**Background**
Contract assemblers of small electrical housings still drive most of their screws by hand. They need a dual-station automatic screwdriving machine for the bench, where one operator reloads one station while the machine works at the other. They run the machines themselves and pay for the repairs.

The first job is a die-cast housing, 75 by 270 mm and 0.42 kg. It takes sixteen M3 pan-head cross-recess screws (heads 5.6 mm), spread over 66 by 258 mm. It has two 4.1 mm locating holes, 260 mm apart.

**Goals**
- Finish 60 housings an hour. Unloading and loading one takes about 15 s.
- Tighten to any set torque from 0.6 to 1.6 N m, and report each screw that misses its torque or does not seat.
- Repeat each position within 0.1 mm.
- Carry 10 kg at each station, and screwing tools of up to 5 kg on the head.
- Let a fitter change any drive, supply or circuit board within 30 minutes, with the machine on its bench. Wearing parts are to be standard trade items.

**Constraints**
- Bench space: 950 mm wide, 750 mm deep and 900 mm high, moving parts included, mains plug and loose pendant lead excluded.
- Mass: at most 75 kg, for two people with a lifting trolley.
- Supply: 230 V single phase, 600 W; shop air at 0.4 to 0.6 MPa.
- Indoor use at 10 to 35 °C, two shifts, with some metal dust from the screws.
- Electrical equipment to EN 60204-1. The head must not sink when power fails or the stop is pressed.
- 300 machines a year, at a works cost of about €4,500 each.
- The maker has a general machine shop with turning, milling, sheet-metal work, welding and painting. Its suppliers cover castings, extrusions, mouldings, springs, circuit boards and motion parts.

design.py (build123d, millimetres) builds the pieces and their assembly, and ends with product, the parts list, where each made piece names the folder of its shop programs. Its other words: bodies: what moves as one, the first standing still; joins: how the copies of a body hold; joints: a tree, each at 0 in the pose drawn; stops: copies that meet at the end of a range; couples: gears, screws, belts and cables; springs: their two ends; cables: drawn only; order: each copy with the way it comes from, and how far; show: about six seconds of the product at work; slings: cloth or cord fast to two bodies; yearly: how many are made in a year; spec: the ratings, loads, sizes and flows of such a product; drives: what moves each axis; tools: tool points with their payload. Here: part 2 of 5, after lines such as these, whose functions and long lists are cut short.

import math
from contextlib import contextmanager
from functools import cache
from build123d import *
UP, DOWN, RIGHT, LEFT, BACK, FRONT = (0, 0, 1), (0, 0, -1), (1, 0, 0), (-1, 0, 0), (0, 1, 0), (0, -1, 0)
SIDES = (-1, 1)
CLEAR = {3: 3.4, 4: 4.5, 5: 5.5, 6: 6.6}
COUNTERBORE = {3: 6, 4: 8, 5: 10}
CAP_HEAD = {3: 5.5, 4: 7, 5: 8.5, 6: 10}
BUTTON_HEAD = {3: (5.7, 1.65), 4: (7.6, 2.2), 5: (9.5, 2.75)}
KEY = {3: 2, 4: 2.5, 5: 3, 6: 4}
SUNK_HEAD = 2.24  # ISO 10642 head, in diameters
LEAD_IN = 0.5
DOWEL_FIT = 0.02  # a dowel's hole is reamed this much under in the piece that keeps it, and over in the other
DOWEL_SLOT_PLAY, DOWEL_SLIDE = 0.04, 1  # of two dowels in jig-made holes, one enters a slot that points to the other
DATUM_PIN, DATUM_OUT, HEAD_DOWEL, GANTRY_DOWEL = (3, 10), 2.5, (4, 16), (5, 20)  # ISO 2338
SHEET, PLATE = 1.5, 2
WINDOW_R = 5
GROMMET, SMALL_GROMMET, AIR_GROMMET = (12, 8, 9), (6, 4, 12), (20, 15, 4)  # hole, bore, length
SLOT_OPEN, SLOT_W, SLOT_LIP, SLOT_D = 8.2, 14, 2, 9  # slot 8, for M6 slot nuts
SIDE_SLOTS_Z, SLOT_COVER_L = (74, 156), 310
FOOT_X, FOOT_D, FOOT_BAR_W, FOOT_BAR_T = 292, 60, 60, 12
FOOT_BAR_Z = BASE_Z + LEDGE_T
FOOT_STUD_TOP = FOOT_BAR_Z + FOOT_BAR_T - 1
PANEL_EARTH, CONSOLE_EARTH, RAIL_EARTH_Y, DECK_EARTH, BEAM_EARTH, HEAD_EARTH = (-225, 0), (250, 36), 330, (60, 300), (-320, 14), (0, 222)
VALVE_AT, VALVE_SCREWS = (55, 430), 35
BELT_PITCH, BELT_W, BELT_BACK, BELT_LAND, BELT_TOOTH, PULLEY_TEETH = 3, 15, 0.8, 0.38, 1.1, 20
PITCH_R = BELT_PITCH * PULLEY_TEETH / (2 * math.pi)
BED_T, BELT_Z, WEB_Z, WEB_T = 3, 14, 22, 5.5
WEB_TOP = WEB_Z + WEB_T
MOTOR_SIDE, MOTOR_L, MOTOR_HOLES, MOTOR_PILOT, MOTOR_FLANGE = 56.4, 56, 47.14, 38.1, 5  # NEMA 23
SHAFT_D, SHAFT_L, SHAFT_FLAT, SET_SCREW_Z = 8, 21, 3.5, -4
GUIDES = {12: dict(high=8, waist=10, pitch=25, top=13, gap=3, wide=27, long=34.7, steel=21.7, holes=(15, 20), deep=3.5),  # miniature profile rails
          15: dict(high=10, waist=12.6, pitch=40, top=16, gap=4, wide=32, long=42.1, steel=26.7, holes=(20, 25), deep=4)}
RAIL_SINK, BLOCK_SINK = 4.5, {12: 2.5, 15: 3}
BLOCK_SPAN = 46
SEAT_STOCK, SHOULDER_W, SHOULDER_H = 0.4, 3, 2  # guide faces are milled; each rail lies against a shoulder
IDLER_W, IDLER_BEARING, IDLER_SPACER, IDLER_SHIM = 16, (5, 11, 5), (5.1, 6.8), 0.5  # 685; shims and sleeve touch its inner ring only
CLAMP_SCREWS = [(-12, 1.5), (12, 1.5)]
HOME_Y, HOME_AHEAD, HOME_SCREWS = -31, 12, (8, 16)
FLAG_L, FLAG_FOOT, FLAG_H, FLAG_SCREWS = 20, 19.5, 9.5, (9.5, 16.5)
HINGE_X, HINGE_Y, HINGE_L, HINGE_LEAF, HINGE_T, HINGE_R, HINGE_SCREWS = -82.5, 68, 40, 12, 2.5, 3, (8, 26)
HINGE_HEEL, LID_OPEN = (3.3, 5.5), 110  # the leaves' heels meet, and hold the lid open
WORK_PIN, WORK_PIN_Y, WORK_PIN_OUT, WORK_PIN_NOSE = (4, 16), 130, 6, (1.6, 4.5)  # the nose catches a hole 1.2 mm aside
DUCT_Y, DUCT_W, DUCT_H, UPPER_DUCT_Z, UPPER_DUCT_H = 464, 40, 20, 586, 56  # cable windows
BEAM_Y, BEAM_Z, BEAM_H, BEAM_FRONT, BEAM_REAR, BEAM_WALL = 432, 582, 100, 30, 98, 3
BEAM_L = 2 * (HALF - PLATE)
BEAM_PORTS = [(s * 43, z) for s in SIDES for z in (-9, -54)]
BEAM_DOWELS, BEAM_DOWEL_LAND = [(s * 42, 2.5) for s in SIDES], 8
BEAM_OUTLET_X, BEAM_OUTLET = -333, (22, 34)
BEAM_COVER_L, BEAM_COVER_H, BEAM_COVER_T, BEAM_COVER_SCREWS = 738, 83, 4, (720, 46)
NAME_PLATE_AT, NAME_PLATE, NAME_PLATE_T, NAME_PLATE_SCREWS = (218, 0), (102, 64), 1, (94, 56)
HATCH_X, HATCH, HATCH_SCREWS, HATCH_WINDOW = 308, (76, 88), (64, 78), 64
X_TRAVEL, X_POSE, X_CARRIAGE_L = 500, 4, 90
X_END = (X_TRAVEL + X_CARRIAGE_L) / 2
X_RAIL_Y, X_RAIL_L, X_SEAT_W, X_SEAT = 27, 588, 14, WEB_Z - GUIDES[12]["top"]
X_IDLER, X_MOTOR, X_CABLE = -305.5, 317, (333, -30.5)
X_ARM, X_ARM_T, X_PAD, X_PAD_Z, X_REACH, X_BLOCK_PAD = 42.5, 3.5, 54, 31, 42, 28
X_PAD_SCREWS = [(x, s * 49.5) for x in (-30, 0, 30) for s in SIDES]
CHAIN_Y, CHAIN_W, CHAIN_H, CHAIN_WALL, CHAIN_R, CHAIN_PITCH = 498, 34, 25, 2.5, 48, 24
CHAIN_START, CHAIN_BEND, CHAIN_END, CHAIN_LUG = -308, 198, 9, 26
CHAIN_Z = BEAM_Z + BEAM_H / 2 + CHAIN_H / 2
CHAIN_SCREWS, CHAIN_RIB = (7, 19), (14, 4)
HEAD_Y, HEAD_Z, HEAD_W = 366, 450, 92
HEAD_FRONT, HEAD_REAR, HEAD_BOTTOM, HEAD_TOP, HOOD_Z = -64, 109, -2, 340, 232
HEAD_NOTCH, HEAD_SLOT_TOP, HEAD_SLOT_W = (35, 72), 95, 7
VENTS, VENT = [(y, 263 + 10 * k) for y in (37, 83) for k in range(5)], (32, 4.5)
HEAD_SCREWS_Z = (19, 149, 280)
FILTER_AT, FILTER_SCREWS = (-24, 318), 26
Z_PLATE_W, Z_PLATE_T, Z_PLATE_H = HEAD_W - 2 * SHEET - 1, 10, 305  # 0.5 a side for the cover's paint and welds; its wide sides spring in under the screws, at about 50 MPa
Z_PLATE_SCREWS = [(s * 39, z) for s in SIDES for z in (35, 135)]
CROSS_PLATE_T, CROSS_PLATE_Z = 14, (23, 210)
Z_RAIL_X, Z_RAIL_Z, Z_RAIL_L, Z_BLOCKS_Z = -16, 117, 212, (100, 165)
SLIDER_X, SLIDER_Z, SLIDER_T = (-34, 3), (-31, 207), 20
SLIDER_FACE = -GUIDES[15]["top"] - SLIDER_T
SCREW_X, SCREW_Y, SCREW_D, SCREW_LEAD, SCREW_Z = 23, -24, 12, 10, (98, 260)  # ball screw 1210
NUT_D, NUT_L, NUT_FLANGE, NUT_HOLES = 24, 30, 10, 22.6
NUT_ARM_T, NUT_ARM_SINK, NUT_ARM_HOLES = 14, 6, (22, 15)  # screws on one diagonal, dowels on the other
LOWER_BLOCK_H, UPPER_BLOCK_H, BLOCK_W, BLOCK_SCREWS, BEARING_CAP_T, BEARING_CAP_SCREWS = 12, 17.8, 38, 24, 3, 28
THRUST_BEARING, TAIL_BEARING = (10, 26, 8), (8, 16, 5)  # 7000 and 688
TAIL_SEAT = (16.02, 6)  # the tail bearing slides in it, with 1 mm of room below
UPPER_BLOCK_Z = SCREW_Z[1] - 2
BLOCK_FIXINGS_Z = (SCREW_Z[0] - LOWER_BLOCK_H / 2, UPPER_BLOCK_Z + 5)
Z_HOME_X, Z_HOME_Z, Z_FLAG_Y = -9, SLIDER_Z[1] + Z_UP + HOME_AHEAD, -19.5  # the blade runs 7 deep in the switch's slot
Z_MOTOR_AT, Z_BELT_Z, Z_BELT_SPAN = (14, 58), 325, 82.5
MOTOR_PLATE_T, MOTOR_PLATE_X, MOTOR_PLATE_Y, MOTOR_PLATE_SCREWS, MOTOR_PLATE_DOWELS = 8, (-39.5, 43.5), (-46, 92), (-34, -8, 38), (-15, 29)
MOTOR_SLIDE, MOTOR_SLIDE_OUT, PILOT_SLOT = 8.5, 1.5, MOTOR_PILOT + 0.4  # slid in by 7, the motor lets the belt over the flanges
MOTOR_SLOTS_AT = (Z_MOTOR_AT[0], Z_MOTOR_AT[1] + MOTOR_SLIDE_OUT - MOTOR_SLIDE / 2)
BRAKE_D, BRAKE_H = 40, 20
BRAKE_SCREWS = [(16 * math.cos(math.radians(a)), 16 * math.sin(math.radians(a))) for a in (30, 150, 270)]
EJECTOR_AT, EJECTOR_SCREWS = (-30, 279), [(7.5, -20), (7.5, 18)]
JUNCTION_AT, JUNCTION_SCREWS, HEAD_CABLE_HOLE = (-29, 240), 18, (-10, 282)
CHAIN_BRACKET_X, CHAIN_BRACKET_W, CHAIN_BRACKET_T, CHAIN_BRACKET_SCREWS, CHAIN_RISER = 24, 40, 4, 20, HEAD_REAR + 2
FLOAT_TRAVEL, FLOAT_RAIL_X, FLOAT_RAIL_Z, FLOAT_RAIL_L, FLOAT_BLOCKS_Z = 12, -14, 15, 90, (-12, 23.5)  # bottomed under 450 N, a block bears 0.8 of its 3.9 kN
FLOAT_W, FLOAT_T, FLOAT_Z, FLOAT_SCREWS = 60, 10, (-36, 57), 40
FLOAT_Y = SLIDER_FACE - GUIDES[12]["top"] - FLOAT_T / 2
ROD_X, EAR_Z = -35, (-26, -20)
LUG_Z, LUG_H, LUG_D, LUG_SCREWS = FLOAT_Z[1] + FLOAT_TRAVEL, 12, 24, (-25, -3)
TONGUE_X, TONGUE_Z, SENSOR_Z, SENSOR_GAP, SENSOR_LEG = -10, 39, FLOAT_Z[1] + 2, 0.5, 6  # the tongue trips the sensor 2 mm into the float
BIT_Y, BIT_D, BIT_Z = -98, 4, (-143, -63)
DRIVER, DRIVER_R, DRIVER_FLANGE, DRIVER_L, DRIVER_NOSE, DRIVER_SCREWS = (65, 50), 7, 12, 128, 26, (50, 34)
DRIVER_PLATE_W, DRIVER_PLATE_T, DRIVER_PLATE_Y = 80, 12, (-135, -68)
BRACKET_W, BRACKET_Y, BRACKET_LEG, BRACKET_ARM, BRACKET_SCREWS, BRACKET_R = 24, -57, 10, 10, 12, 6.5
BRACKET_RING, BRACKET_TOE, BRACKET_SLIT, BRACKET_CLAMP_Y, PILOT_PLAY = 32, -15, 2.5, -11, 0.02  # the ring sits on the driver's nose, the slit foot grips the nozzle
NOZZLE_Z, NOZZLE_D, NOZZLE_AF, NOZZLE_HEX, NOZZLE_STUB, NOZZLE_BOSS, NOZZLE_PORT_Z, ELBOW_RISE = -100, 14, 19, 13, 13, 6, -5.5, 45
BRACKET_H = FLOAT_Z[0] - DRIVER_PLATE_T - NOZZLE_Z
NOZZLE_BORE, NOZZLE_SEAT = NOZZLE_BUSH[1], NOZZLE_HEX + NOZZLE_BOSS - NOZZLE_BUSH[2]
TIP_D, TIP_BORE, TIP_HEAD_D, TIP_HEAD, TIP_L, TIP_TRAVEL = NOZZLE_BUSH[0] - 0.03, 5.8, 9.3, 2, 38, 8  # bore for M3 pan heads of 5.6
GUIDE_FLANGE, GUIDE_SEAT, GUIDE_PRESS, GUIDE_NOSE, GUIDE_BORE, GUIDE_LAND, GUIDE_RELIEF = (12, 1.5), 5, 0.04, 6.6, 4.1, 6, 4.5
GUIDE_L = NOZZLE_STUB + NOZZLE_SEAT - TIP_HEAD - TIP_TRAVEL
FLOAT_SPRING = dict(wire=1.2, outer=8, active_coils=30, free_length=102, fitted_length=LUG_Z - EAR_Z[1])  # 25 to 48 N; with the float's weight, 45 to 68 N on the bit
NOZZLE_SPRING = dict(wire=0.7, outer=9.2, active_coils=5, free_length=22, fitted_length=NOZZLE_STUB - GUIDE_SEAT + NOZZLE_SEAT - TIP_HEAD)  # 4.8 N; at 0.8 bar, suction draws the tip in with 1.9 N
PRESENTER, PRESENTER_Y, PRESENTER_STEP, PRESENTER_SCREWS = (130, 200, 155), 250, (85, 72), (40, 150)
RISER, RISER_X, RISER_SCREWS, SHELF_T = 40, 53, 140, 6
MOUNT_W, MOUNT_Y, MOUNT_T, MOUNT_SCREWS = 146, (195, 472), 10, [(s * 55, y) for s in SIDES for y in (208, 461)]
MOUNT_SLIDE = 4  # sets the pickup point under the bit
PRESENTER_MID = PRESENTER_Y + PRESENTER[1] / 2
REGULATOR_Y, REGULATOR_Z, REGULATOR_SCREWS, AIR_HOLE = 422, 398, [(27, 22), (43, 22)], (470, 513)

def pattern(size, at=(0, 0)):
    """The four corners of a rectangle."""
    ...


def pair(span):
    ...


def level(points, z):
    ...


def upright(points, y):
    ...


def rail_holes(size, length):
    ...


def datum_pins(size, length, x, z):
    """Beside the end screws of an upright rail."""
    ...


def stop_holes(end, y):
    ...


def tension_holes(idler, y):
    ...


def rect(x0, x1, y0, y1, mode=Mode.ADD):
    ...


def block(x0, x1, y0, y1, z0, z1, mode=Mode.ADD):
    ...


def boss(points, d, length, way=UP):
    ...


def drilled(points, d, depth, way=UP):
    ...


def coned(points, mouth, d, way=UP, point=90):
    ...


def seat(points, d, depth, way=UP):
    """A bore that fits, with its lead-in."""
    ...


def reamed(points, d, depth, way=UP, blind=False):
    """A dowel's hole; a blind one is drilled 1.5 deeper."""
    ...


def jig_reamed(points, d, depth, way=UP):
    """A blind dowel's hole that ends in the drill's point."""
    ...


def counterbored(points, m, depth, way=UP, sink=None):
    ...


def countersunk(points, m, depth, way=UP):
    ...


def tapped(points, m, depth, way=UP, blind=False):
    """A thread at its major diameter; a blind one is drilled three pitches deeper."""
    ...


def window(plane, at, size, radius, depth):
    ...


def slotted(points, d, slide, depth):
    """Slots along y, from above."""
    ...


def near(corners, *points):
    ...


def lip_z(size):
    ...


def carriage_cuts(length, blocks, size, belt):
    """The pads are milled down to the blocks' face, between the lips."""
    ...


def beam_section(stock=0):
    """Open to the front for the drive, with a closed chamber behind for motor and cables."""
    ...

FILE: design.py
def make_beam():
    top = Plane((0, BEAM_H / 2, 0), RIGHT, BACK)
    with BuildPart() as beam:
        extrude(Plane.YZ * beam_section(), amount=BEAM_L / 2, both=True)
        for s in SIDES:  # the shoulders end with the rails
            block(s * X_RAIL_L / 2, s * BEAM_L / 2, -X_ARM, X_ARM, X_SEAT, X_SEAT + SHOULDER_H, Mode.SUBTRACT)
        tapped([(x, s * X_RAIL_Y, X_SEAT) for x in rail_holes(12, X_RAIL_L) for s in SIDES] + [(X_END + HOME_AHEAD + x, HOME_Y, X_SEAT) for x in HOME_SCREWS], 3, 6, blind=True)
        tapped(level(stop_holes(X_END, X_RAIL_Y) + pattern((MOTOR_HOLES, MOTOR_HOLES), (X_MOTOR, 0)), X_SEAT), 4, X_SEAT + BED_T)
        tapped(level(tension_holes(X_IDLER, 0), BED_T), 3, 2 * BED_T)
        drilled([(X_MOTOR, 0, BED_T)], MOTOR_PILOT + 0.1, 2 * BED_T)
        drilled([(*X_CABLE, X_SEAT)], SMALL_GROMMET[0], X_SEAT + BED_T)
        window(Plane.XY.offset(BEAM_WALL - BEAM_REAR), (BEAM_L / 2, 0), (2 * HATCH_WINDOW, HATCH_WINDOW), WINDOW_R, BEAM_WALL)
        tapped(level(pattern(HATCH_SCREWS, (HATCH_X, 0)), -BEAM_REAR), 3, BEAM_WALL, DOWN)
        drilled([(*BEAM_EARTH, -BEAM_REAR)], CLEAR[4], BEAM_WALL, DOWN)
        window(top, (BEAM_OUTLET_X, DUCT_Y - BEAM_Y), BEAM_OUTLET, WINDOW_R, BEAM_WALL)
        tapped([(CHAIN_START + x, BEAM_H / 2, BEAM_Y - CHAIN_Y) for x in CHAIN_SCREWS], 4, BEAM_WALL + CHAIN_RIB[1], BACK)
        for s in SIDES:
            tapped([(s * BEAM_L / 2, y, z) for y, z in BEAM_PORTS], 5, 15, (s, 0, 0), blind=True)
            jig_reamed([(s * BEAM_L / 2, y, z) for y, z in BEAM_DOWELS], GANTRY_DOWEL[0] - DOWEL_FIT, 15, (s, 0, 0))
    return beam.part


def make_beam_end_plate():
    """Drawn as the beam's section lies."""
    with BuildPart() as plate:
        with BuildSketch():
            rect(*pair(BEAM_H), -BEAM_REAR, BEAM_FRONT)
        extrude(amount=PLATE)
        drilled(level(BEAM_PORTS + BEAM_DOWELS, PLATE), CLEAR[5], PLATE)
        window(Plane.XY.offset(PLATE), (UPPER_DUCT_Z - BEAM_Z, BEAM_Y - DUCT_Y), (UPPER_DUCT_H, DUCT_W), WINDOW_R, PLATE)
    return plate.part


def make_motor_hatch():
    with BuildPart() as hatch:
        with BuildSketch():
            RectangleRounded(*HATCH, 2)
            with GridLocations(1, 10, 1, 5):
                SlotOverall(44, 4.5, mode=Mode.SUBTRACT)
        extrude(amount=PLATE)
        drilled(level(pattern(HATCH_SCREWS), PLATE), CLEAR[3], PLATE)
    return hatch.part


def beam_cover_section():
    with BuildSketch() as section:
        rect(*pair(BEAM_COVER_H), 0, BEAM_COVER_T)
        chamfer(section.vertices().group_by(Axis.Y)[-1], 2)
        with Locations((0, BEAM_COVER_T)), GridLocations(5.5, 1, 5, 1):  # five fine grooves
            Rectangle(1.6, 1.2, mode=Mode.SUBTRACT)
    return section.sketch


def make_beam_cover():
    with BuildPart() as cover:
        extrude(Plane.YZ * beam_cover_section(), amount=BEAM_COVER_L / 2, both=True)
        drilled(level(pattern(BEAM_COVER_SCREWS), BEAM_COVER_T), CLEAR[4], BEAM_COVER_T)
        tapped(level(pattern(NAME_PLATE_SCREWS, NAME_PLATE_AT), BEAM_COVER_T), 3, BEAM_COVER_T)
    return cover.part


def make_name_plate():
    with BuildPart() as plate:
        with BuildSketch():
            RectangleRounded(*NAME_PLATE, 4)
        extrude(amount=NAME_PLATE_T)
        drilled(level(pattern(NAME_PLATE_SCREWS), NAME_PLATE_T), CLEAR[3], NAME_PLATE_T)
    return plate.part


X_BLOCKS = pattern((BLOCK_SPAN, 2 * X_RAIL_Y))


def x_carriage_section(stock=0):
    """Its arms pass above and below the beam's cover."""
    with BuildSketch() as section:
        rect(-X_ARM, X_ARM, WEB_Z, WEB_TOP)
        for s in SIDES:
            rect(s * X_ARM, s * (X_ARM + X_ARM_T), WEB_Z, X_REACH)
            rect(s * X_ARM, s * X_PAD, X_PAD_Z, X_REACH + stock)
            rect(*(s * X_RAIL_Y + y for y in pair(X_BLOCK_PAD)), lip_z(12), WEB_Z)
    return section.sketch


def make_x_carriage():
    with BuildPart() as carriage:
        extrude(Plane.YZ * x_carriage_section(), amount=X_CARRIAGE_L / 2, both=True)
        carriage_cuts(X_CARRIAGE_L, X_BLOCKS, 12, 0)
        tapped(level(X_PAD_SCREWS, X_REACH), 4, X_REACH - X_PAD_Z)
    return carriage.part


# ---- Head; the large pieces have the head's origin, the bearing blocks that of the ball screw's axis
CROSS_PLATE_SCREWS = [(x, BEAM_Z - HEAD_Z + z) for x, z in X_PAD_SCREWS]
CHAIN_BRACKET_HOLES = [(CHAIN_BRACKET_X + x, Z_PLATE_T + CROSS_PLATE_T / 2) for x in pair(CHAIN_BRACKET_SCREWS)]
BLOCK_FIXINGS = [(SCREW_X + x, z) for x in pair(BLOCK_SCREWS) for z in BLOCK_FIXINGS_Z]
Z_BLOCK_HOLES = [p for z in Z_BLOCKS_Z for p in pattern(GUIDES[15]["holes"][::-1], (Z_RAIL_X, z))]
FLOAT_BLOCK_HOLES = [p for z in FLOAT_BLOCKS_Z for p in pattern(GUIDES[12]["holes"][::-1], (FLOAT_RAIL_X, z))]
Z_RAIL_PINS, FLOAT_RAIL_PINS = datum_pins(15, Z_RAIL_L, Z_RAIL_X, Z_RAIL_Z), datum_pins(12, FLOAT_RAIL_L, FLOAT_RAIL_X, FLOAT_RAIL_Z)
EJECTOR_HOLES = [(EJECTOR_AT[0] + x, EJECTOR_AT[1] + z) for x, z in EJECTOR_SCREWS]
JUNCTION_HOLES = [(JUNCTION_AT[0] + x, JUNCTION_AT[1]) for x in pair(JUNCTION_SCREWS)]
NUT_BRACKET_HOLES, NUT_BRACKET_DOWELS = ([(Z_RAIL_X + s * NUT_ARM_HOLES[0] / 2, SLIDER_Z[1] - NUT_L / 2 + s * t * NUT_ARM_HOLES[1] / 2) for s in SIDES] for t in SIDES)
LUG_HOLES = [(x, LUG_Z + LUG_H / 2) for x in LUG_SCREWS]


def make_cross_plate():
    with BuildPart() as plate:
        block(*pair(X_CARRIAGE_L), Z_PLATE_T, Z_PLATE_T + CROSS_PLATE_T, *CROSS_PLATE_Z)
        counterbored(upright(CROSS_PLATE_SCREWS, Z_PLATE_T), 4, CROSS_PLATE_T, FRONT)
        tapped(upright(Z_PLATE_SCREWS, Z_PLATE_T), 4, CROSS_PLATE_T, FRONT)
        drilled([(x, Z_PLATE_T, BEAM_Z - HEAD_Z + z) for x, z in CLAMP_SCREWS], 7, CROSS_PLATE_T, FRONT)  # a key reaches the belt clamp
        tapped(level(CHAIN_BRACKET_HOLES, CROSS_PLATE_Z[1]), 4, 10, blind=True)
    return plate.part


def make_z_plate():
    with BuildPart() as plate:
        block(*pair(Z_PLATE_W), 0, Z_PLATE_T, 0, Z_PLATE_H)
        chamfer(plate.edges().filter_by(Axis.Y).group_by(Axis.Z)[-1], 1)  # lead-in for the cover
        counterbored(upright(Z_PLATE_SCREWS, 0), 4, Z_PLATE_T, FRONT)
        countersunk(upright(BLOCK_FIXINGS, Z_PLATE_T), 4, Z_PLATE_T, BACK)
        small = [(Z_RAIL_X, Z_RAIL_Z + z) for z in rail_holes(15, Z_RAIL_L)] + [(Z_HOME_X, Z_HOME_Z + z) for z in HOME_SCREWS]
        tapped(upright(small + EJECTOR_HOLES + JUNCTION_HOLES, 0), 3, Z_PLATE_T, FRONT)
        tapped(upright([HEAD_EARTH], 0), 4, Z_PLATE_T, FRONT)
        reamed(upright(Z_RAIL_PINS, 0), DATUM_PIN[0] - DOWEL_FIT, Z_PLATE_T, FRONT)
        drilled(upright([HEAD_CABLE_HOLE], 0), 12, Z_PLATE_T, FRONT)
        jig_reamed([(x, Z_PLATE_T / 2, Z_PLATE_H) for x in MOTOR_PLATE_DOWELS], HEAD_DOWEL[0] - DOWEL_FIT, 11)
        tapped([(x, Z_PLATE_T / 2, Z_PLATE_H) for x in MOTOR_PLATE_SCREWS], 4, 10, blind=True)
        for s in SIDES:
            tapped([(s * Z_PLATE_W / 2, Z_PLATE_T / 2, z) for z in HEAD_SCREWS_Z], 3, 6, (s, 0, 0), blind=True)
    return plate.part


def make_z_slider():
    with BuildPart() as slider:
        block(*SLIDER_X, SLIDER_FACE, SLIDER_FACE + SLIDER_T, *SLIDER_Z)
        counterbored(upright(Z_BLOCK_HOLES, SLIDER_FACE), 3, SLIDER_T, FRONT, sink=3.5)
        tapped([(FLOAT_RAIL_X, SLIDER_FACE, FLOAT_RAIL_Z + z) for z in rail_holes(12, FLOAT_RAIL_L)], 3, 6, FRONT, blind=True)
        tapped(upright(NUT_BRACKET_HOLES + LUG_HOLES, SLIDER_FACE), 4, 12, FRONT, blind=True)
        reamed(upright(FLOAT_RAIL_PINS, SLIDER_FACE), DATUM_PIN[0] - DOWEL_FIT, 9, FRONT, blind=True)
        reamed(upright(NUT_BRACKET_DOWELS, SLIDER_FACE), HEAD_DOWEL[0] - DOWEL_FIT, 10, FRONT, blind=True)
        tapped([(Z_HOME_X - x, Z_FLAG_Y, SLIDER_Z[1]) for x in FLAG_SCREWS], 3, 5.5, blind=True)
    return slider.part


def make_nut_bracket():
    face = SLIDER_FACE - SCREW_Y
    with BuildPart() as bracket:
        with BuildSketch() as outline:
            rect(-15.5, 20, face - NUT_ARM_T, 20)
            rect(SLIDER_X[0] - SCREW_X, 0, face - NUT_ARM_T, face)
            fillet(near(outline.vertices(), (-15.5, face)), 4.2)
        extrude(amount=-NUT_L)
        seat([(0, 0, 0)], NUT_D + 0.1, NUT_L)
        tapped(level(pattern((NUT_HOLES, NUT_HOLES)), 0), 4, 12, blind=True)
        counterbored([(x - SCREW_X, face - NUT_ARM_T, z - SLIDER_Z[1]) for x, z in NUT_BRACKET_HOLES], 4, NUT_ARM_T, FRONT, NUT_ARM_SINK)
        reamed([(x - SCREW_X, face - NUT_ARM_T, z - SLIDER_Z[1]) for x, z in NUT_BRACKET_DOWELS], HEAD_DOWEL[0] + DOWEL_FIT, NUT_ARM_T, FRONT)
    return bracket.part


def make_lower_bearing_block():
    with BuildPart() as holder:
        block(-17, 17, -12, -SCREW_Y, -LOWER_BLOCK_H, 0)
        seat([(0, 0, 0)], *TAIL_SEAT)
        drilled([(0, 0, 0)], 13, LOWER_BLOCK_H)
        tapped([(x, -SCREW_Y, -LOWER_BLOCK_H / 2) for x in pair(BLOCK_SCREWS)], 4, 8, BACK, blind=True)
    return holder.part


def make_upper_bearing_block():
    with BuildPart() as holder:
        block(*pair(BLOCK_W), -BLOCK_W / 2, -SCREW_Y, 0, UPPER_BLOCK_H)
        seat([(0, 0, UPPER_BLOCK_H)], THRUST_BEARING[1], UPPER_BLOCK_Z + UPPER_BLOCK_H - SCREW_Z[1])
        drilled([(0, 0, UPPER_BLOCK_H)], 19, UPPER_BLOCK_H)
        tapped(level(pattern((BEARING_CAP_SCREWS, BEARING_CAP_SCREWS)), UPPER_BLOCK_H), 3, 6, blind=True)
        tapped([(x, -SCREW_Y, BLOCK_FIXINGS_Z[1] - UPPER_BLOCK_Z) for x in pair(BLOCK_SCREWS)], 4, 8, BACK, blind=True)
    return holder.part


def make_bearing_cap():
    with BuildPart() as cap:
        with BuildSketch():
            RectangleRounded(BLOCK_W, BLOCK_W, 2)
            Circle(11, mode=Mode.SUBTRACT)
        extrude(amount=BEARING_CAP_T)
        drilled(level(pattern((BEARING_CAP_SCREWS, BEARING_CAP_SCREWS)), BEARING_CAP_T), CLEAR[3], BEARING_CAP_T)
    return cap.part


def make_motor_plate():
    slot_x, dowel_x = MOTOR_PLATE_DOWELS
    with BuildPart() as plate:
        with BuildSketch() as outline:
            rect(*MOTOR_PLATE_X, *MOTOR_PLATE_Y)
            fillet(outline.vertices(), 3)
            with Locations(MOTOR_SLOTS_AT):  # the motor slides back to tighten the belt
                SlotCenterToCenter(MOTOR_SLIDE, PILOT_SLOT, rotation=90, mode=Mode.SUBTRACT)
                with GridLocations(MOTOR_HOLES, MOTOR_HOLES, 2, 2):
                    SlotCenterToCenter(MOTOR_SLIDE, CLEAR[4], rotation=90, mode=Mode.SUBTRACT)
            with Locations((slot_x, Z_PLATE_T / 2)):
                SlotCenterToCenter(DOWEL_SLIDE, HEAD_DOWEL[0] + DOWEL_SLOT_PLAY, mode=Mode.SUBTRACT)
        extrude(amount=MOTOR_PLATE_T)
        drilled([(SCREW_X, SCREW_Y, MOTOR_PLATE_T)], 12, MOTOR_PLATE_T)
        countersunk([(SCREW_X + x, SCREW_Y + y, MOTOR_PLATE_T) for x, y in BRAKE_SCREWS], 3, MOTOR_PLATE_T)  # the heads centre the brake
        reamed([(dowel_x, Z_PLATE_T / 2, MOTOR_PLATE_T)], HEAD_DOWEL[0] + DOWEL_FIT, MOTOR_PLATE_T)
        drilled([(x, Z_PLATE_T / 2, MOTOR_PLATE_T) for x in MOTOR_PLATE_SCREWS], CLEAR[4], MOTOR_PLATE_T)
    return plate.part


def make_spring_lug():
    leg, sensor = SLIDER_X[1] - SENSOR_LEG, SENSOR_Z - LUG_Z
    with BuildPart() as lug:
        with BuildSketch(Plane.XZ.offset(-SLIDER_FACE)) as outline:
            rect(ROD_X - 6, SLIDER_X[1], 0, LUG_H)
            rect(leg, SLIDER_X[1], sensor - 5, LUG_H)
            fillet(near(outline.vertices(), (leg, 0)), 3.2)
        extrude(amount=LUG_D)
        counterbored([(x, SLIDER_FACE - LUG_D, LUG_H / 2) for x in LUG_SCREWS], 4, LUG_D, FRONT)
        tapped([(ROD_X, FLOAT_Y, LUG_H)], 5, LUG_H)
        drilled([(SLIDER_X[1], FLOAT_Y, sensor)], 5.1, SENSOR_LEG, RIGHT)
    return lug.part


def make_float_plate():
    with BuildPart() as plate:
        with BuildSketch(Plane.XZ) as outline:
            rect(*pair(FLOAT_W), *FLOAT_Z)
            rect(ROD_X - 5, 0, *EAR_Z)
            rect(-FLOAT_W / 2, 2 - FLOAT_W / 2, FLOAT_Z[0], EAR_Z[0], Mode.SUBTRACT)
            rect(-FLOAT_W / 2, 2 - FLOAT_W / 2, EAR_Z[1], FLOAT_Z[1], Mode.SUBTRACT)
            rect(TONGUE_X, FLOAT_W / 2, TONGUE_Z, FLOAT_Z[1], Mode.SUBTRACT)
            fillet(near(outline.vertices(), (TONGUE_X, TONGUE_Z), *[(2 - FLOAT_W / 2, z) for z in EAR_Z]), 2.5)
        extrude(amount=FLOAT_T / 2, both=True)
        counterbored(upright(FLOAT_BLOCK_HOLES, -FLOAT_T / 2), 3, FLOAT_T, FRONT, sink=3)
        drilled([(ROD_X, 0, EAR_Z[1])], CLEAR[5], EAR_Z[1] - EAR_Z[0])
        tapped([(x, 0, FLOAT_Z[0]) for x in pair(FLOAT_SCREWS)], 5, 10, DOWN, blind=True)
    return plate.part


def make_driver_plate():
    """From the bit's axis on its upper face."""
    front, step = (y - BIT_Y for y in DRIVER_PLATE_Y)
    with BuildPart() as plate:
        with BuildSketch() as outline:
            rect(*pair(DRIVER_PLATE_W), front, step)
            rect(*pair(FLOAT_W - 4), 0, FLOAT_Y + FLOAT_T / 2 - BIT_Y)
            fillet(near(outline.vertices(), *[(x, step) for x in pair(FLOAT_W - 4)]), 5.5)
            chamfer(near(outline.vertices(), *[(x, front) for x in pair(DRIVER_PLATE_W)]), 1.5)
        extrude(amount=-DRIVER_PLATE_T)
        seat([(0, 0, 0)], DRIVER_NOSE, DRIVER_PLATE_T)
        drilled(level(pattern(DRIVER_SCREWS), 0), CLEAR[4], DRIVER_PLATE_T)
        drilled([(x, FLOAT_Y - BIT_Y, 0) for x in pair(FLOAT_SCREWS)], CLEAR[5], DRIVER_PLATE_T)
        counterbored([(x, BRACKET_Y - BIT_Y, 0) for x in pair(BRACKET_SCREWS)], 4, DRIVER_PLATE_T)
    return plate.part


def bracket_side():
    """Foot, leg and upper arm, open to the front."""
    leg = BRACKET_Y - BIT_Y
    with BuildSketch() as side:
        rect(BRACKET_TOE, leg, 0, BRACKET_ARM)
        rect(-BRACKET_RING / 2, leg, BRACKET_H - BRACKET_ARM, BRACKET_H)
        rect(leg - BRACKET_LEG / 2, leg + BRACKET_LEG / 2, 0, BRACKET_H)
        fillet(near(side.vertices(), *[(leg - BRACKET_LEG / 2, z) for z in (BRACKET_ARM, BRACKET_H - BRACKET_ARM)]), BRACKET_R)
    return side.sketch


def make_nozzle_bracket():
    """Its two bores hold the nozzle on the driver's axis."""
    leg, clamp_z = BRACKET_Y - BIT_Y, BRACKET_ARM / 2
    with BuildPart() as bracket:
        extrude(Plane.YZ * bracket_side(), amount=BRACKET_W / 2, both=True)
        block(*pair(BRACKET_W), -BRACKET_RING / 2, 0, BRACKET_H - BRACKET_ARM, BRACKET_H, Mode.SUBTRACT)
        with BuildSketch(Plane.XY.offset(BRACKET_H)) as ring:
            Circle(BRACKET_RING / 2)
            rect(*pair(BRACKET_W), 0, BRACKET_RING * 0.75)
            fillet(near(ring.vertices(), *[(x, BRACKET_RING / 3) for x in pair(BRACKET_W)]), BRACKET_R)
        extrude(amount=-BRACKET_ARM)
        seat([(0, 0, BRACKET_H)], DRIVER_NOSE, BRACKET_ARM)
        reamed([(0, 0, BRACKET_ARM)], NOZZLE_D, BRACKET_ARM)
        block(*pair(BRACKET_SLIT), BRACKET_TOE, 0, 0, BRACKET_ARM, Mode.SUBTRACT)
        drilled([(BRACKET_W / 2, BRACKET_CLAMP_Y, clamp_z)], CLEAR[3], BRACKET_W / 2, RIGHT)
        tapped([(-BRACKET_W / 2, BRACKET_CLAMP_Y, clamp_z)], 3, BRACKET_W / 2, LEFT)
        tapped([(x, leg, BRACKET_H) for x in pair(BRACKET_SCREWS)], 4, 10, blind=True)
    return bracket.part


def make_nozzle_body():
    """From the shoulder that seats under the bracket; one bore takes bush, spring and bit guide."""
    foot = -NOZZLE_HEX - NOZZLE_BOSS
    with BuildPart() as body:
        with BuildSketch():
            RegularPolygon(NOZZLE_AF / 2, 6, major_radius=False)
        extrude(amount=-NOZZLE_HEX)
        boss([(0, 0, 0)], NOZZLE_D - PILOT_PLAY, NOZZLE_STUB)
        boss([(0, 0, -NOZZLE_HEX)], NOZZLE_D, NOZZLE_BOSS, DOWN)
        rims = body.edges().filter_by(GeomType.CIRCLE).sort_by(Axis.Z)
        chamfer([rims[0], rims[-1]], 0.7)
        seat([(0, 0, NOZZLE_STUB)], NOZZLE_BORE, NOZZLE_STUB - foot)
        coned([(0, 0, foot)], NOZZLE_BORE + 2 * LEAD_IN, NOZZLE_BORE, DOWN)
        tapped([(0, NOZZLE_AF / 2, NOZZLE_PORT_Z)], 5, NOZZLE_AF, BACK)
    return body.part


def make_nozzle_tip():
    with BuildPart() as tip:
        boss([(0, 0, 0)], TIP_HEAD_D, TIP_HEAD)
        boss([(0, 0, 0)], TIP_D, TIP_L, DOWN)
        chamfer(tip.edges().sort_by(Axis.Z)[0], 0.3)
        drilled([(0, 0, TIP_HEAD)], TIP_BORE, TIP_HEAD + TIP_L)
    return tip.part


def make_bit_guide():
    """Pressed into the nozzle body; its nose stops the tip, and the short land in it seals round the bit."""
    with BuildPart() as guide:
        boss([(0, 0, 0)], *GUIDE_FLANGE)
        boss([(0, 0, 0)], NOZZLE_BORE + GUIDE_PRESS, GUIDE_SEAT, DOWN)
        chamfer(guide.edges().sort_by(Axis.Z)[0], 0.3)
        boss([(0, 0, 0)], GUIDE_NOSE, GUIDE_L, DOWN)
        seat([(0, 0, -GUIDE_L)], GUIDE_BORE, GUIDE_LAND, DOWN)
        drilled([(0, 0, GUIDE_FLANGE[1])], GUIDE_RELIEF, GUIDE_FLANGE[1] + GUIDE_L - GUIDE_LAND)
    return guide.part


def coil(spring):
    """The room that the coils take."""
    with BuildPart() as tube:
        boss([(0, 0, 0)], spring["outer"], spring["fitted_length"])
        drilled([(0, 0, 0)], spring["outer"] - 2 * spring["wire"], spring["fitted_length"], DOWN)
    return tube.part


def make_float_spring():
    return coil(FLOAT_SPRING)


def make_nozzle_spring():
    return coil(NOZZLE_SPRING)


def make_head_cover():
    """Front, top and back in one strip, welded between the two sides."""
    with BuildPart() as cover:
        with BuildSketch(Plane.YZ) as strip:
            rect(HEAD_FRONT, HEAD_FRONT + SHEET, HEAD_BOTTOM, HEAD_TOP)
            rect(HEAD_FRONT, HEAD_REAR, HEAD_TOP - SHEET, HEAD_TOP)
            rect(HEAD_REAR - SHEET, HEAD_REAR, HOOD_Z, HEAD_TOP)
            fillet(near(strip.vertices(), (HEAD_FRONT, HEAD_TOP), (HEAD_REAR, HEAD_TOP)), 2 * SHEET)
            fillet(near(strip.vertices(), (HEAD_FRONT + SHEET, HEAD_TOP - SHEET), (HEAD_REAR - SHEET, HEAD_TOP - SHEET)), SHEET)
        extrude(amount=HEAD_W / 2 - SHEET, both=True)
        with BuildSketch(Plane.XZ.offset(-HEAD_FRONT)):  # way for the driver plate, and the slot over the float spring
            rect(ROD_X, HEAD_NOTCH[0], HEAD_BOTTOM, HEAD_NOTCH[1])
            with Locations((ROD_X, HEAD_BOTTOM)):
                SlotOverall(2 * (HEAD_SLOT_TOP - HEAD_BOTTOM), HEAD_SLOT_W, rotation=90)
        extrude(amount=-SHEET, mode=Mode.SUBTRACT)
        window(Plane.XZ.offset(SHEET - HEAD_REAR), (-26, HOOD_Z), (28, 140), 6, SHEET)  # way for cables and tubes
        drilled([(-20, HEAD_FRONT + 17, HEAD_TOP)], 18, SHEET)
    return cover.part


def make_right_head_side():
    with BuildPart() as side:
        with BuildSketch() as outline:
            rect(HEAD_FRONT, Z_PLATE_T, HEAD_BOTTOM, HEAD_TOP)
            rect(HEAD_FRONT, HEAD_REAR, HOOD_Z, HEAD_TOP)
            fillet(near(outline.vertices(), (HEAD_FRONT, HEAD_TOP), (HEAD_REAR, HEAD_TOP), (Z_PLATE_T, HOOD_Z)), 2 * SHEET)
            with Locations(*VENTS):
                SlotOverall(*VENT, mode=Mode.SUBTRACT)
        extrude(amount=SHEET)
        drilled([(Z_PLATE_T / 2, z, SHEET) for z in HEAD_SCREWS_Z], CLEAR[3], SHEET)
    return side.part


def make_left_head_side():
    with BuildPart() as side:
        add(make_right_head_side())
        drilled([(FILTER_AT[0], FILTER_AT[1] + z, SHEET) for z in pair(FILTER_SCREWS)], CLEAR[3], SHEET)
    return side.part


CHAIN_SHELF_Z = CHAIN_Z + 2 * CHAIN_R - CHAIN_H / 2 - HEAD_Z
CHAIN_END_HOLES = [(CHAIN_END - X_POSE + x, CHAIN_Y - HEAD_Y) for x in CHAIN_SCREWS]


def make_chain_bracket():
    low, riser, t = CROSS_PLATE_Z[1], CHAIN_RISER, CHAIN_BRACKET_T
    with BuildPart() as bracket:
        with BuildSketch(Plane.YZ.offset(CHAIN_BRACKET_X)) as side:
            rect(Z_PLATE_T + 0.5, riser + t, low, low + t)
            rect(riser, riser + t, low, CHAIN_SHELF_Z)
            rect(riser, CHAIN_Y - HEAD_Y + CHAIN_W / 2, CHAIN_SHELF_Z - t, CHAIN_SHELF_Z)
            fillet(near(side.vertices(), (riser + t, low), (riser, CHAIN_SHELF_Z)), 2 * t)
            fillet(near(side.vertices(), (riser, low + t), (riser + t, CHAIN_SHELF_Z - t)), t)
        extrude(amount=CHAIN_BRACKET_W / 2, both=True)
        drilled(level(CHAIN_BRACKET_HOLES, low + t), CLEAR[4], t)
        tapped(level(CHAIN_END_HOLES, CHAIN_SHELF_Z), 4, t)
    return bracket.part


# ---- The presenter's mount
RISER_HOLES = pattern((2 * RISER_X, RISER_SCREWS))

MOUNT_SLOTS = [(x, y - PRESENTER_MID, MOUNT_T) for x, y in MOUNT_SCREWS]


def make_presenter_base():
    with BuildPart() as base:
        block(*pair(MOUNT_W), *(y - PRESENTER_MID for y in MOUNT_Y), 0, MOUNT_T)
        fillet(base.edges().filter_by(Axis.Z), 3)
        slotted(MOUNT_SLOTS, CLEAR[5], MOUNT_SLIDE, MOUNT_T)
        slotted(MOUNT_SLOTS, COUNTERBORE[5], MOUNT_SLIDE, MOUNT_T / 2)
        countersunk(level(RISER_HOLES, 0), 6, MOUNT_T, DOWN)
    return base.part


def riser_section():
    """A 40 x 40 profile with four slots."""
    with BuildSketch() as section:
        RectangleRounded(RISER, RISER, 2)
        with PolarLocations(RISER / 2, 4):
            Rectangle(2 * SLOT_LIP, SLOT_OPEN, mode=Mode.SUBTRACT)
        with PolarLocations(RISER / 2 - (SLOT_LIP + SLOT_D) / 2, 4):
            Rectangle(SLOT_D - SLOT_LIP, SLOT_W, mode=Mode.SUBTRACT)
        with GridLocations(27, 27, 2, 2):
            Rectangle(9, 9, mode=Mode.SUBTRACT)
        Circle(5, mode=Mode.SUBTRACT)
    return section.sketch


def make_riser():
    with BuildPart() as riser:
        extrude(Plane.XZ * riser_section(), amount=PRESENTER[1] / 2, both=True)
    return riser.part


def make_presenter_shelf():
    with BuildPart() as shelf:
        with BuildSketch():
            RectangleRounded(*PRESENTER[:2], 3)
        extrude(amount=SHELF_T)
        countersunk(level(RISER_HOLES, SHELF_T), 6, SHELF_T)
        drilled(level(pattern(PRESENTER_SCREWS), SHELF_T), CLEAR[4], SHELF_T)
    return shelf.part


# ---- Standard parts
def hexagon(z, across, height, mode=Mode.ADD):
    with BuildSketch(Plane.XY.offset(z)) as flats:
        RegularPolygon(across / 2, 6, major_radius=False)
    extrude(flats.sketch, amount=height, mode=mode)


def slab(size, radius, z0, z1, at=(0, 0), mode=Mode.ADD):
    with BuildSketch(Plane.XY.offset(z0)) as outline:
        with Locations(at):
            RectangleRounded(*size, radius)
    extrude(outline.sketch, amount=z1 - z0, mode=mode)


def turned(outline):
    """Revolves (radius, z) corners about z."""
    with BuildSketch(Plane.XZ) as half:
        Polygon(*outline, align=None)
    revolve(half.sketch, Axis.Z)


@cache
def make_screw(size):
    standard, thread = size.split()
    m, length = (int(v) for v in thread[1:].split("x"))
    shank = [(0, -length), (m * 0.38, -length), (m / 2, m * 0.12 - length)]
    if standard == "ISO4762":
        head, top = [(m / 2, 0), (CAP_HEAD[m] / 2, 0), (CAP_HEAD[m] / 2, 0.9 * m), (CAP_HEAD[m] * 0.45, m)], m
    elif standard == "ISO7380":
        d, top = BUTTON_HEAD[m]
        head = [(m / 2, 0), (d / 2, 0), (d / 2, 0.15 * top), (0.42 * d, 0.55 * top), (0.26 * d, top)]
    elif standard == "ISO10642":
        head, top = [(m / 2, (1 - SUNK_HEAD) * m / 2), (SUNK_HEAD * m / 2, 0)], 0
    else:
        head, top = [(m / 2, 0)], 0
    with BuildPart() as screw:
        turned(shank + head + [(0, top)])
        if standard == "ISO4017":
            hexagon(0, CAP_HEAD[m], 0.7 * m)
        else:
            hexagon(top, m / 2 if standard == "ISO4026" else KEY[m], -0.4 * m, Mode.SUBTRACT)
    return screw.part


def make_nut(m, across, height):
    with BuildPart() as nut:
        hexagon(0, across, height)
        drilled([(0, 0, height)], m, height)
    return nut.part


def make_ring(bore, outside, width):
    with BuildPart() as ring:
        boss([(0, 0, 0)], outside, width)
        if bore:
            drilled([(0, 0, width)], bore, width)
    return ring.part


def make_dowel(d, length):
    with BuildPart() as pin:
        boss([(0, 0, 0)], d, length)
        chamfer(pin.edges().filter_by(GeomType.CIRCLE), d / 10)
    return pin.part


def make_work_pin():
    (d, length), (tip, nose) = WORK_PIN, WORK_PIN_NOSE
    with BuildPart() as pin:
        turned([(0, 0), (d / 2 - 0.4, 0), (d / 2, 0.4), (d / 2, length - nose), (tip / 2, length), (0, length)])
    return pin.part


def make_gland():
    """M12 x 1.5; its seal is drawn closed on a lead of 4."""
    with BuildPart() as gland:
        turned([(3.25, -8), (6, -8), (6, 5.5), (8.4, 5.5), (8.4, 16), (7.6, 19), (6, 22), (2, 22), (2, 14), (3.25, 14)])
        hexagon(0, 15, 3.5)
        drilled([(0, 0, 3.5)], 6.5, 3.5)
    return gland.part


def make_slot_cover():
    """It runs along y, flush with the profile's face at z = 0; its barbs catch behind the slot's lips."""
    with BuildPart() as strip:
        with BuildSketch(Plane.XZ):
            rect(*pair(SLOT_OPEN), -SLOT_LIP, 0)
            rect(*pair(SLOT_OPEN + 0.8), -SLOT_LIP - 1.5, -SLOT_LIP)
            rect(*pair(SLOT_OPEN - 1.6), -SLOT_LIP - 1.5, -0.8, Mode.SUBTRACT)
        extrude(amount=SLOT_COVER_L, dir=BACK)
    return strip.part


def make_slot_nut():
    """Its face bears on the slot's lips; it slides along y."""
    with BuildPart() as nut:
        block(*pair(SLOT_W - 0.6), -10, 10, -6, 0)
        drilled([(0, 0, 0)], 6, 6)
    return nut.part


def make_stud_part(body, height, stud, length, hexagonal=False, bore=0):
    """A buffer, standoff or jack post: a body on z = 0 with a stud below."""
    with BuildPart() as part:
        if hexagonal:
            hexagon(0, body, height)
            drilled([(0, 0, height)], stud, bore)
        else:
            boss([(0, 0, 0)], body, height)
            fillet(part.edges().sort_by(Axis.Z)[-1], 1.5)
        boss([(0, 0, 0)], stud, length, DOWN)
    return part.part


def make_foot_pad():
    with BuildPart() as pad:
        turned([(0, 0), (FOOT_D / 2 - 1, 0), (FOOT_D / 2, 2), (FOOT_D / 2, 6), (22, 14), (10, 21), (5, 21), (5, 10), (0, 10)])
    return pad.part


def make_foot_stud():
    with BuildPart() as stud:
        boss([(0, 0, 10)], 10, FOOT_STUD_TOP - 10)
        hexagon(29, 17, 8)
        hexagon(FOOT_BAR_Z, 17, -5)  # its lock nut
    return stud.part


# ---- Motion units
def rail_profile(size, length, play=0.0):
    w, n, h = size / 2 + play, GUIDES[size]["waist"] / 2 + play, GUIDES[size]["high"]
    half = [(w, -play), (w, h * 0.45), (n, h * 0.58), (n, h * 0.68), (w, h * 0.8), (w, h + play)]
    with BuildPart() as bar:
        with BuildSketch(Plane.YZ):
            Polygon(*half, *[(-y, z) for y, z in half[::-1]], align=None)
        extrude(amount=length / 2, both=True)
    return bar.part


def make_rail(size, length):
    with BuildPart() as rail:
        add(rail_profile(size, length))
        counterbored([(x, 0, GUIDES[size]["high"]) for x in rail_holes(size, length)], 3, GUIDES[size]["high"], sink=RAIL_SINK)
    return rail.part


def make_guide_block(size):
    g = GUIDES[size]
    with BuildPart() as guide:
        block(*pair(g["steel"]), *pair(g["wide"]), g["gap"], g["top"])
        block(*pair(g["long"]), *pair(g["wide"] - 1), g["gap"], g["top"] - 0.5)  # end caps with wipers
        add(rail_profile(size, g["long"], 0.05), mode=Mode.SUBTRACT)
        drilled(level(pattern(g["holes"]), g["top"]), 3, g["deep"])
    return guide.part


def make_stepper_motor():
    """The flange's face is at z = 0; the lead leaves at -y."""
    with BuildPart() as motor:
        with BuildSketch() as flange:
            Rectangle(MOTOR_SIDE, MOTOR_SIDE)
            chamfer(flange.vertices(), 2)
        extrude(amount=-MOTOR_FLANGE)
        with BuildSketch():
            Rectangle(MOTOR_SIDE, MOTOR_SIDE)
            with GridLocations(MOTOR_SIDE, MOTOR_SIDE, 2, 2):
                RectangleRounded(19, 19, 4.8, mode=Mode.SUBTRACT)
        extrude(amount=-MOTOR_L)
        boss([(0, 0, 0)], MOTOR_PILOT, 1.6)
        block(-6, 6, -MOTOR_SIDE / 2 - 2, 0, 2 - MOTOR_L, 12 - MOTOR_L)
        drilled(level(pattern((MOTOR_HOLES, MOTOR_HOLES)), 0), 5.1, MOTOR_FLANGE)
        drilled([(0, 0, 1.6)], SHAFT_D + 0.1, 46)
        drilled([(0, 0, -10)], 30.2, 28)
    return motor.part


def make_stepper_rotor():
    with BuildPart() as rotor:
        boss([(0, 0, -44)], SHAFT_D, 44 + SHAFT_L)
        boss([(0, 0, -37.9)], 30, 27.8)
        block(SHAFT_FLAT, SHAFT_D, *pair(SHAFT_D), 6, SHAFT_L, Mode.SUBTRACT)
    return rotor.part


def toothed_wheel():
    with BuildSketch() as wheel:
        Circle(PITCH_R - BELT_LAND)
        with PolarLocations(PITCH_R - BELT_LAND - 0.35, PULLEY_TEETH, start_angle=180 / PULLEY_TEETH):
            Circle(1, mode=Mode.SUBTRACT)
    return wheel.sketch


def make_pulley():
    """From the middle of the belt; the set screw points along x."""
    with BuildPart() as pulley:
        extrude(toothed_wheel(), amount=8.15, both=True)
        for s in SIDES:
            boss([(0, 0, s * 8.15)], 23, 1.2, (0, 0, s))
        drilled([(0, 0, 10)], SHAFT_D, 20)
        drilled([(10, 0, SET_SCREW_Z)], 4, 10, RIGHT)
    return pulley.part


def make_idler_wheel():
    with BuildPart() as wheel:
        extrude(toothed_wheel(), amount=IDLER_W / 2, both=True)
        drilled([(0, 0, IDLER_W / 2)], 9.5, IDLER_W)
        for s in SIDES:
            drilled([(0, 0, s * IDLER_W / 2)], IDLER_BEARING[1] - 0.01, IDLER_BEARING[2], (0, 0, s))
    return wheel.part


def make_belt(span):
    """In place round two equal pulleys, at x = 0 and x = span."""
    arc = math.pi * PITCH_R

    def spot(s, depth):
        way, s = (1, s) if s < span + arc else (-1, s - span - arc)
        angle, r = max(s - span, 0) / PITCH_R, PITCH_R - depth
        return span / 2 + way * (min(s, span) - span / 2 + r * math.sin(angle)), way * r * math.cos(angle), -BELT_W / 2

    tooth = [(-0.9, BELT_LAND), (-0.45, BELT_LAND + BELT_TOOTH), (0.45, BELT_LAND + BELT_TOOTH), (0.9, BELT_LAND)]
    inside = [spot((k + 0.5) * BELT_PITCH + u, depth) for k in range(round(2 * (span + arc) / BELT_PITCH)) for u, depth in tooth]
    with BuildSketch(Plane.XY.offset(-BELT_W / 2)) as back:
        with Locations((span / 2, 0)):
            SlotCenterToCenter(span, 2 * (PITCH_R + BELT_BACK))
    with BuildPart() as belt:
        extrude(Face(back.sketch.wire(), [Wire.make_polygon(inside)]), amount=BELT_W, dir=UP, clean=False)
    return belt.part


def make_belt_clamp():
    """From the line between the pulleys."""
    with BuildPart() as clamp:
        block(-20, 20, -5, 12.5, BELT_Z - BELT_W / 2 - 2, WEB_Z)
        block(-20, 20, PITCH_R - BELT_LAND - BELT_TOOTH, PITCH_R + BELT_BACK, BELT_Z - BELT_W / 2, WEB_Z, Mode.SUBTRACT)
        drilled(level(CLAMP_SCREWS, WEB_Z), 3, 8)
    return clamp.part


def make_home_switch():
    with BuildPart() as switch:
        block(-3.5, 3.5, -7, 7, 0, 20)
        block(-3.5, 3.5, -2.5, 2.5, 7, 20, Mode.SUBTRACT)
        block(0, 20.5, -4, 4, 0, 3)
        drilled([(x, 0, 3) for x in HOME_SCREWS], 3.2, 3)
    return switch.part


SCREW_TOP = Z_BELT_Z + 6


def make_ball_screw():
    with BuildPart() as screw:
        boss([(0, 0, SCREW_Z[0] + 1)], SCREW_D, SCREW_Z[1] - SCREW_Z[0] - 1)
        boss([(0, 0, SCREW_Z[0])], 10, 1)
        boss([(0, 0, SCREW_Z[0])], SHAFT_D, 9, DOWN)
        boss([(0, 0, SCREW_Z[1])], 10, 24)
        boss([(0, 0, SCREW_Z[1])], SHAFT_D, SCREW_TOP - SCREW_Z[1])
        block(SHAFT_FLAT, SHAFT_D, *pair(SHAFT_D), Z_PLATE_H - BRAKE_H + 1, SCREW_TOP, Mode.SUBTRACT)
    return screw.part


def make_ball_nut():
    with BuildPart() as nut:
        boss([(0, 0, 0)], 40, NUT_FLANGE)
        block(-15, 15, -20, 20, 0, NUT_FLANGE, Mode.INTERSECT)
        boss([(0, 0, 0)], NUT_D, NUT_L, DOWN)
        drilled([(0, 0, NUT_FLANGE)], SCREW_D + 0.4, NUT_FLANGE + NUT_L)
        drilled(level(pattern((NUT_HOLES, NUT_HOLES)), NUT_FLANGE), CLEAR[4], NUT_FLANGE)
    return nut.part


def make_brake_stator():
    with BuildPart() as stator:
        boss([(0, 0, 0)], BRAKE_D, BRAKE_H, DOWN)
        drilled([(0, 0, 0)], 18.2, BRAKE_H)
        drilled(level(BRAKE_SCREWS, 0), 3, 6)
    return stator.part


def make_brake_hub():
    with BuildPart() as hub:
        boss([(0, 0, -1)], 18, BRAKE_H - 2, DOWN)
        drilled([(0, 0, 0)], SHAFT_D, BRAKE_H)
        drilled([(9, 0, -BRAKE_H / 2)], 4, 9, RIGHT)
    return hub.part


def make_drag_chain():
    """From its fixed end, on the beam's top."""
    bend, end = CHAIN_BEND - CHAIN_START, CHAIN_END - CHAIN_START
    turns = [math.radians(30 * k - 90) for k in range(7)]

    def run(r, start=0):
        loop = [(bend + r * math.cos(a), CHAIN_H / 2 + CHAIN_R + r * math.sin(a)) for a in turns]
        return [(start, loop[0][1]), *loop, (end + start, loop[-1][1])]

    def band(outer, inner, start=0):
        with BuildSketch(Plane.XZ) as side:
            Polygon(*run(CHAIN_R + outer, start), *run(CHAIN_R + inner, start)[::-1], align=None)
        return side.sketch

    joints = [Pos(x, 0, CHAIN_H / 2) for x in range(CHAIN_LUG + CHAIN_PITCH, bend - 10, CHAIN_PITCH)]
    joints += [Pos(x, 0, CHAIN_H / 2 + 2 * CHAIN_R) for x in range(end + CHAIN_LUG + CHAIN_PITCH, bend - 10, CHAIN_PITCH)]
    joints += [Pos(bend + CHAIN_R * math.cos(a), 0, CHAIN_H / 2 + CHAIN_R * (1 + math.sin(a))) * Rot(0, -90 - math.degrees(a), 0) for a in turns]
    inner_w = CHAIN_W - 2 * CHAIN_WALL
    with BuildPart() as chain:
        extrude(band(CHAIN_H / 2, -CHAIN_H / 2), amount=CHAIN_W / 2, both=True)
        extrude(band(CHAIN_H / 2 - CHAIN_WALL, CHAIN_WALL - CHAIN_H / 2), amount=inner_w / 2, both=True, mode=Mode.SUBTRACT)
        with Locations(*joints):  # gaps between the cross bars, and the joint lines of the side plates
            Box(9, inner_w, CHAIN_H + 2, mode=Mode.SUBTRACT)
            with Locations(*[(0, y, 0) for y in pair(CHAIN_W)]):
                Box(1, 1.6, CHAIN_H + 2, mode=Mode.SUBTRACT)
        for x, z in ((0, 0), (end, 2 * CHAIN_R)):  # open end brackets
            block(x, x + CHAIN_LUG, *pair(inner_w), z + CHAIN_WALL, z + CHAIN_H, Mode.SUBTRACT)
            drilled([(x + u, 0, z + CHAIN_WALL) for u in CHAIN_SCREWS], CLEAR[4], CHAIN_WALL)
    return chain.part


def make_hinge_leaf(side):
    """The pin lies along y; side -1 is the leaf that holds it."""
    knuckles = {-1: [(-20, -12.1), (-3.9, 3.9), (12.1, 20)], 1: [(-11.9, -4.1), (4.1, 11.9)]}[side]
    top, rise = HINGE_T - HINGE_R, math.radians(90 - LID_OPEN / 2)
    heel = [(side * r * math.cos(rise), r * math.sin(rise)) for r in HINGE_HEEL]
    with BuildPart() as leaf:
        with BuildSketch(Plane.XZ):
            rect(side * HINGE_HEEL[0], side * HINGE_LEAF, -HINGE_R, top)
            Polygon(*[(side * HINGE_HEEL[0], top), (heel[1][0], top), heel[1], heel[0], (side * HINGE_HEEL[0], heel[0][1] / 2)][::side], align=None)
        extrude(amount=HINGE_L / 2, both=True)
        for y0, y1 in knuckles:
            boss([(0, y0, 0)], 2 * HINGE_R, y1 - y0, BACK)
            block(0, side * HINGE_LEAF / 2, y0, y1, -HINGE_R, top)
        if side < 0:
            boss([(0, -HINGE_L / 2, 0)], 3, HINGE_L, BACK)
        else:
            drilled([(0, HINGE_L / 2, 0)], 3.1, HINGE_L, BACK)
        drilled([(side * HINGE_SCREWS[0], y, top) for y in pair(HINGE_SCREWS[1])], 3.2, HINGE_T)
    return leaf.part


# ---- The driver, from its flange's face
DRIVER_TOP = DRIVER_FLANGE + DRIVER_L
NOSE_END, CHUCK_Z, CHUCK_SCREW_Z = -31, -43, -35


def make_driver_flange():
    with BuildPart() as flange:
        slab(DRIVER, DRIVER_R, 0, DRIVER_FLANGE)
        drilled(level(pattern(DRIVER_SCREWS), 0), 4, 10, DOWN)
        drilled([(0, 0, 0)], DRIVER_NOSE - PILOT_PLAY, DRIVER_FLANGE, DOWN)
    return flange.part


def make_driver_body():
    with BuildPart() as body:
        slab(DRIVER, DRIVER_R, DRIVER_FLANGE, DRIVER_TOP)
    return body.part


def make_driver_nose():
    with BuildPart() as nose:
        boss([(0, 0, DRIVER_FLANGE)], DRIVER_NOSE - PILOT_PLAY, DRIVER_FLANGE + DRIVER_PLATE_T + BRACKET_ARM + 1, DOWN)
        chamfer(nose.edges().sort_by(Axis.Z)[0], 1)
        boss([(0, 0, NOSE_END)], 19, -NOSE_END)
        drilled([(0, 0, NOSE_END)], 14.1, 8 - NOSE_END, DOWN)
        drilled([(0, 0, 0)], 20.1, 10)
    return nose.part


def make_driver_cap():
    with BuildPart() as cap:
        slab(DRIVER, DRIVER_R, DRIVER_TOP, DRIVER_TOP + 6)
        fillet(cap.edges().group_by(Axis.Z)[-1], 2)
    return cap.part


def make_driver_socket():
    with BuildPart() as socket:
        hexagon(DRIVER_TOP + 6, 19, 3)
        boss([(0, 0, DRIVER_TOP + 6)], 18, 15)
    return socket.part


def make_driver_plug():
    z = DRIVER_TOP + 21
    with BuildPart() as plug:
        ribs = [p for k in range(6) for p in ((6, z + 28 + 5 * k), (6, z + 31.5 + 5 * k), (5, z + 31.5 + 5 * k), (5, z + 33 + 5 * k))]
        turned([(0, z), (8, z), (8.5, z + 12), (7.5, z + 24), *ribs, (5, z + 62), (0, z + 62)])
    return plug.part


def make_driver_spindle():
    with BuildPart() as spindle:
        boss([(0, 0, 7.9)], 14, 7.9 - CHUCK_Z, DOWN)
        chamfer(spindle.edges().sort_by(Axis.Z)[0], 3.5)
        boss([(0, 0, -0.05)], 20, 9.9, DOWN)
        drilled([(0, 0, CHUCK_Z)], BIT_D, BIT_Z[1] - FLOAT_Z[0] - CHUCK_Z, DOWN)
        drilled([(7, 0, CHUCK_SCREW_Z)], 3, 7, RIGHT)
    return spindle.part


def make_bit():
    length = BIT_Z[1] - BIT_Z[0]
    with BuildPart() as bit:
        turned([(0, 0), (0.5, 0), (BIT_D / 2, 3), (BIT_D / 2, length - LEAD_IN), (BIT_D / 2 - LEAD_IN, length), (0, length)])
        with PolarLocations(2.3, 4, start_angle=45):  # cross point
            Box(2, 2, 12, rotation=(0, 0, 45), mode=Mode.SUBTRACT)
        block(1.5, BIT_D, *pair(BIT_D), length - 13, length, Mode.SUBTRACT)
    return bit.part


# ---- Air
def make_elbow():
    """The thread points to -z, the tube goes in from +x."""
    with BuildPart() as elbow:
        boss([(0, 0, 0)], 5, 4, DOWN)
        hexagon(0, 8, 4)
        boss([(0, 0, 4)], 8, 8)
        boss([(-5, 0, 12)], 10.5, 21, RIGHT)
        boss([(0, 0, 12)], 8, 18.5, RIGHT)
        drilled([(0, 0, -4)], 2.5, 16, DOWN)
        drilled([(18.5, 0, 12)], 2.5, 19.5, RIGHT)
        drilled([(18.5, 0, 12)], 4, 15, RIGHT)
    return elbow.part


def make_y_piece():
    with BuildPart() as piece:
        boss([(0, 0, 0)], 11, 18)
        boss([(x, 0, 3) for x in pair(11)], 11.5, 19, DOWN)
        drilled([(0, 0, 18)], 4, 12)
        drilled([(x, 0, -16) for x in pair(11)], 4, 12, DOWN)
    return piece.part


def make_y_piece_collars():
    with BuildPart() as collars:
        boss([(x, 0, -16) for x in pair(11)], 11.5, 4, DOWN)
        drilled([(x, 0, -20) for x in pair(11)], 4, 4, DOWN)
    return collars.part


def make_vacuum_filter():
    """In its clip, which stands on z = 0; the flow runs along y."""
    with BuildPart() as body:
        block(-17, 17, -6, 6, 0, 2.5)
        block(-7, 7, -6, 6, 0, 14)
        boss([(0, -16, 20)], 16, 32, BACK)
        boss([(0, y, 20) for y in (-26, 14)], 19, 12, BACK)
        drilled([(x, 0, 2.5) for x in pair(FILTER_SCREWS)], CLEAR[3], 2.5)
        drilled([(0, 26, 20)], 4, 52, BACK)
    return body.part


def make_ejector():
    """Its back lies on y = 0."""
    with BuildPart() as ejector:
        block(-12, 12, 0, 16, -25, 25)
        boss([(-3, 16, z) for z in (-7, 12)], 11, 10, BACK)
        drilled([(-3, 26, -7)], 6, 12, BACK)
        drilled([(-3, 26, 12)], 4, 12, BACK)
        drilled(upright(EJECTOR_SCREWS, 16), CLEAR[3], 16, BACK)
    return ejector.part


def make_valve():
    with BuildPart() as valve:
        block(-13.5, 13.5, -27, 34, 0, 18)
        block(-13, 13, 34, 68, 0, 18)
        for s in SIDES:
            boss([(s * 13.5, 0, 9)], 13, 16, (s, 0, 0))
            drilled([(s * 29.5, 0, 9)], 6, 14, (s, 0, 0))
        drilled([(-9, y, 18) for y in pair(VALVE_SCREWS)], 3.3, 18)
    return valve.part


REGULATOR_X = 29  # its axis, from the column


def make_regulator_body():
    with BuildPart() as body:
        slab((38, 38), 4, -18, 18)
        boss([(0, 0, 2)], 13, 28, RIGHT)
        boss([(0, -19, -2)], 19, 8, FRONT)
        boss([(0, -19, -2)], 14, 42, FRONT)  # inlet coupling
        boss([(0, 19, 0)], 14, 18, BACK)
        drilled([(0, -61, -2)], 8, 18, FRONT)
        drilled([(0, 37, 0)], 6, 14, BACK)
    return body.part


def make_regulator_bonnet():
    with BuildPart() as bonnet:
        slab((40, 40), 5, 18, 34)
        turned([(0, 34), (18, 34), (18, 44), (15.5, 45), (15, 78), (13, 81), (0, 81)])
        with Locations((0, 0, 65)), PolarLocations(16, 12):  # flutes of the knob
            Cylinder(1.8, 34, mode=Mode.SUBTRACT)
        boss(level(pattern((31, 31)), 34), 6, 2)  # heads of the bonnet's screws
        drilled(level(pattern((31, 31)), 36), 2.5, 1.2)
        block(-REGULATOR_X, 0, -14, 24, 29, 32)
        block(-REGULATOR_X, 2 - REGULATOR_X, -14, 50, 14, 32)  # bracket
        drilled([(2 - REGULATOR_X, y, z) for y, z in REGULATOR_SCREWS], CLEAR[4], 2, RIGHT)
    return bonnet.part


def make_regulator_bowl():
    with BuildPart() as bowl:
        turned([(15, -18), (15, -62), (9, -70), (3, -71), (3, -69), (8, -68), (13, -61), (13, -18)])
    return bowl.part


def make_regulator_element():
    with BuildPart() as element:
        turned([(0, -18), (9, -18), (9, -39), (11, -40), (11, -43), (1.5, -44), (1.5, -66), (3, -66), (3, -71), (5, -71), (4, -79), (2, -80), (2, -87), (0, -87)])
    return element.part


def make_regulator_gauge():
    with BuildPart() as gauge:
        boss([(28, 0, 2)], 40, 19, RIGHT)
        fillet(gauge.edges().sort_by(Axis.X)[0], 3)
    return gauge.part
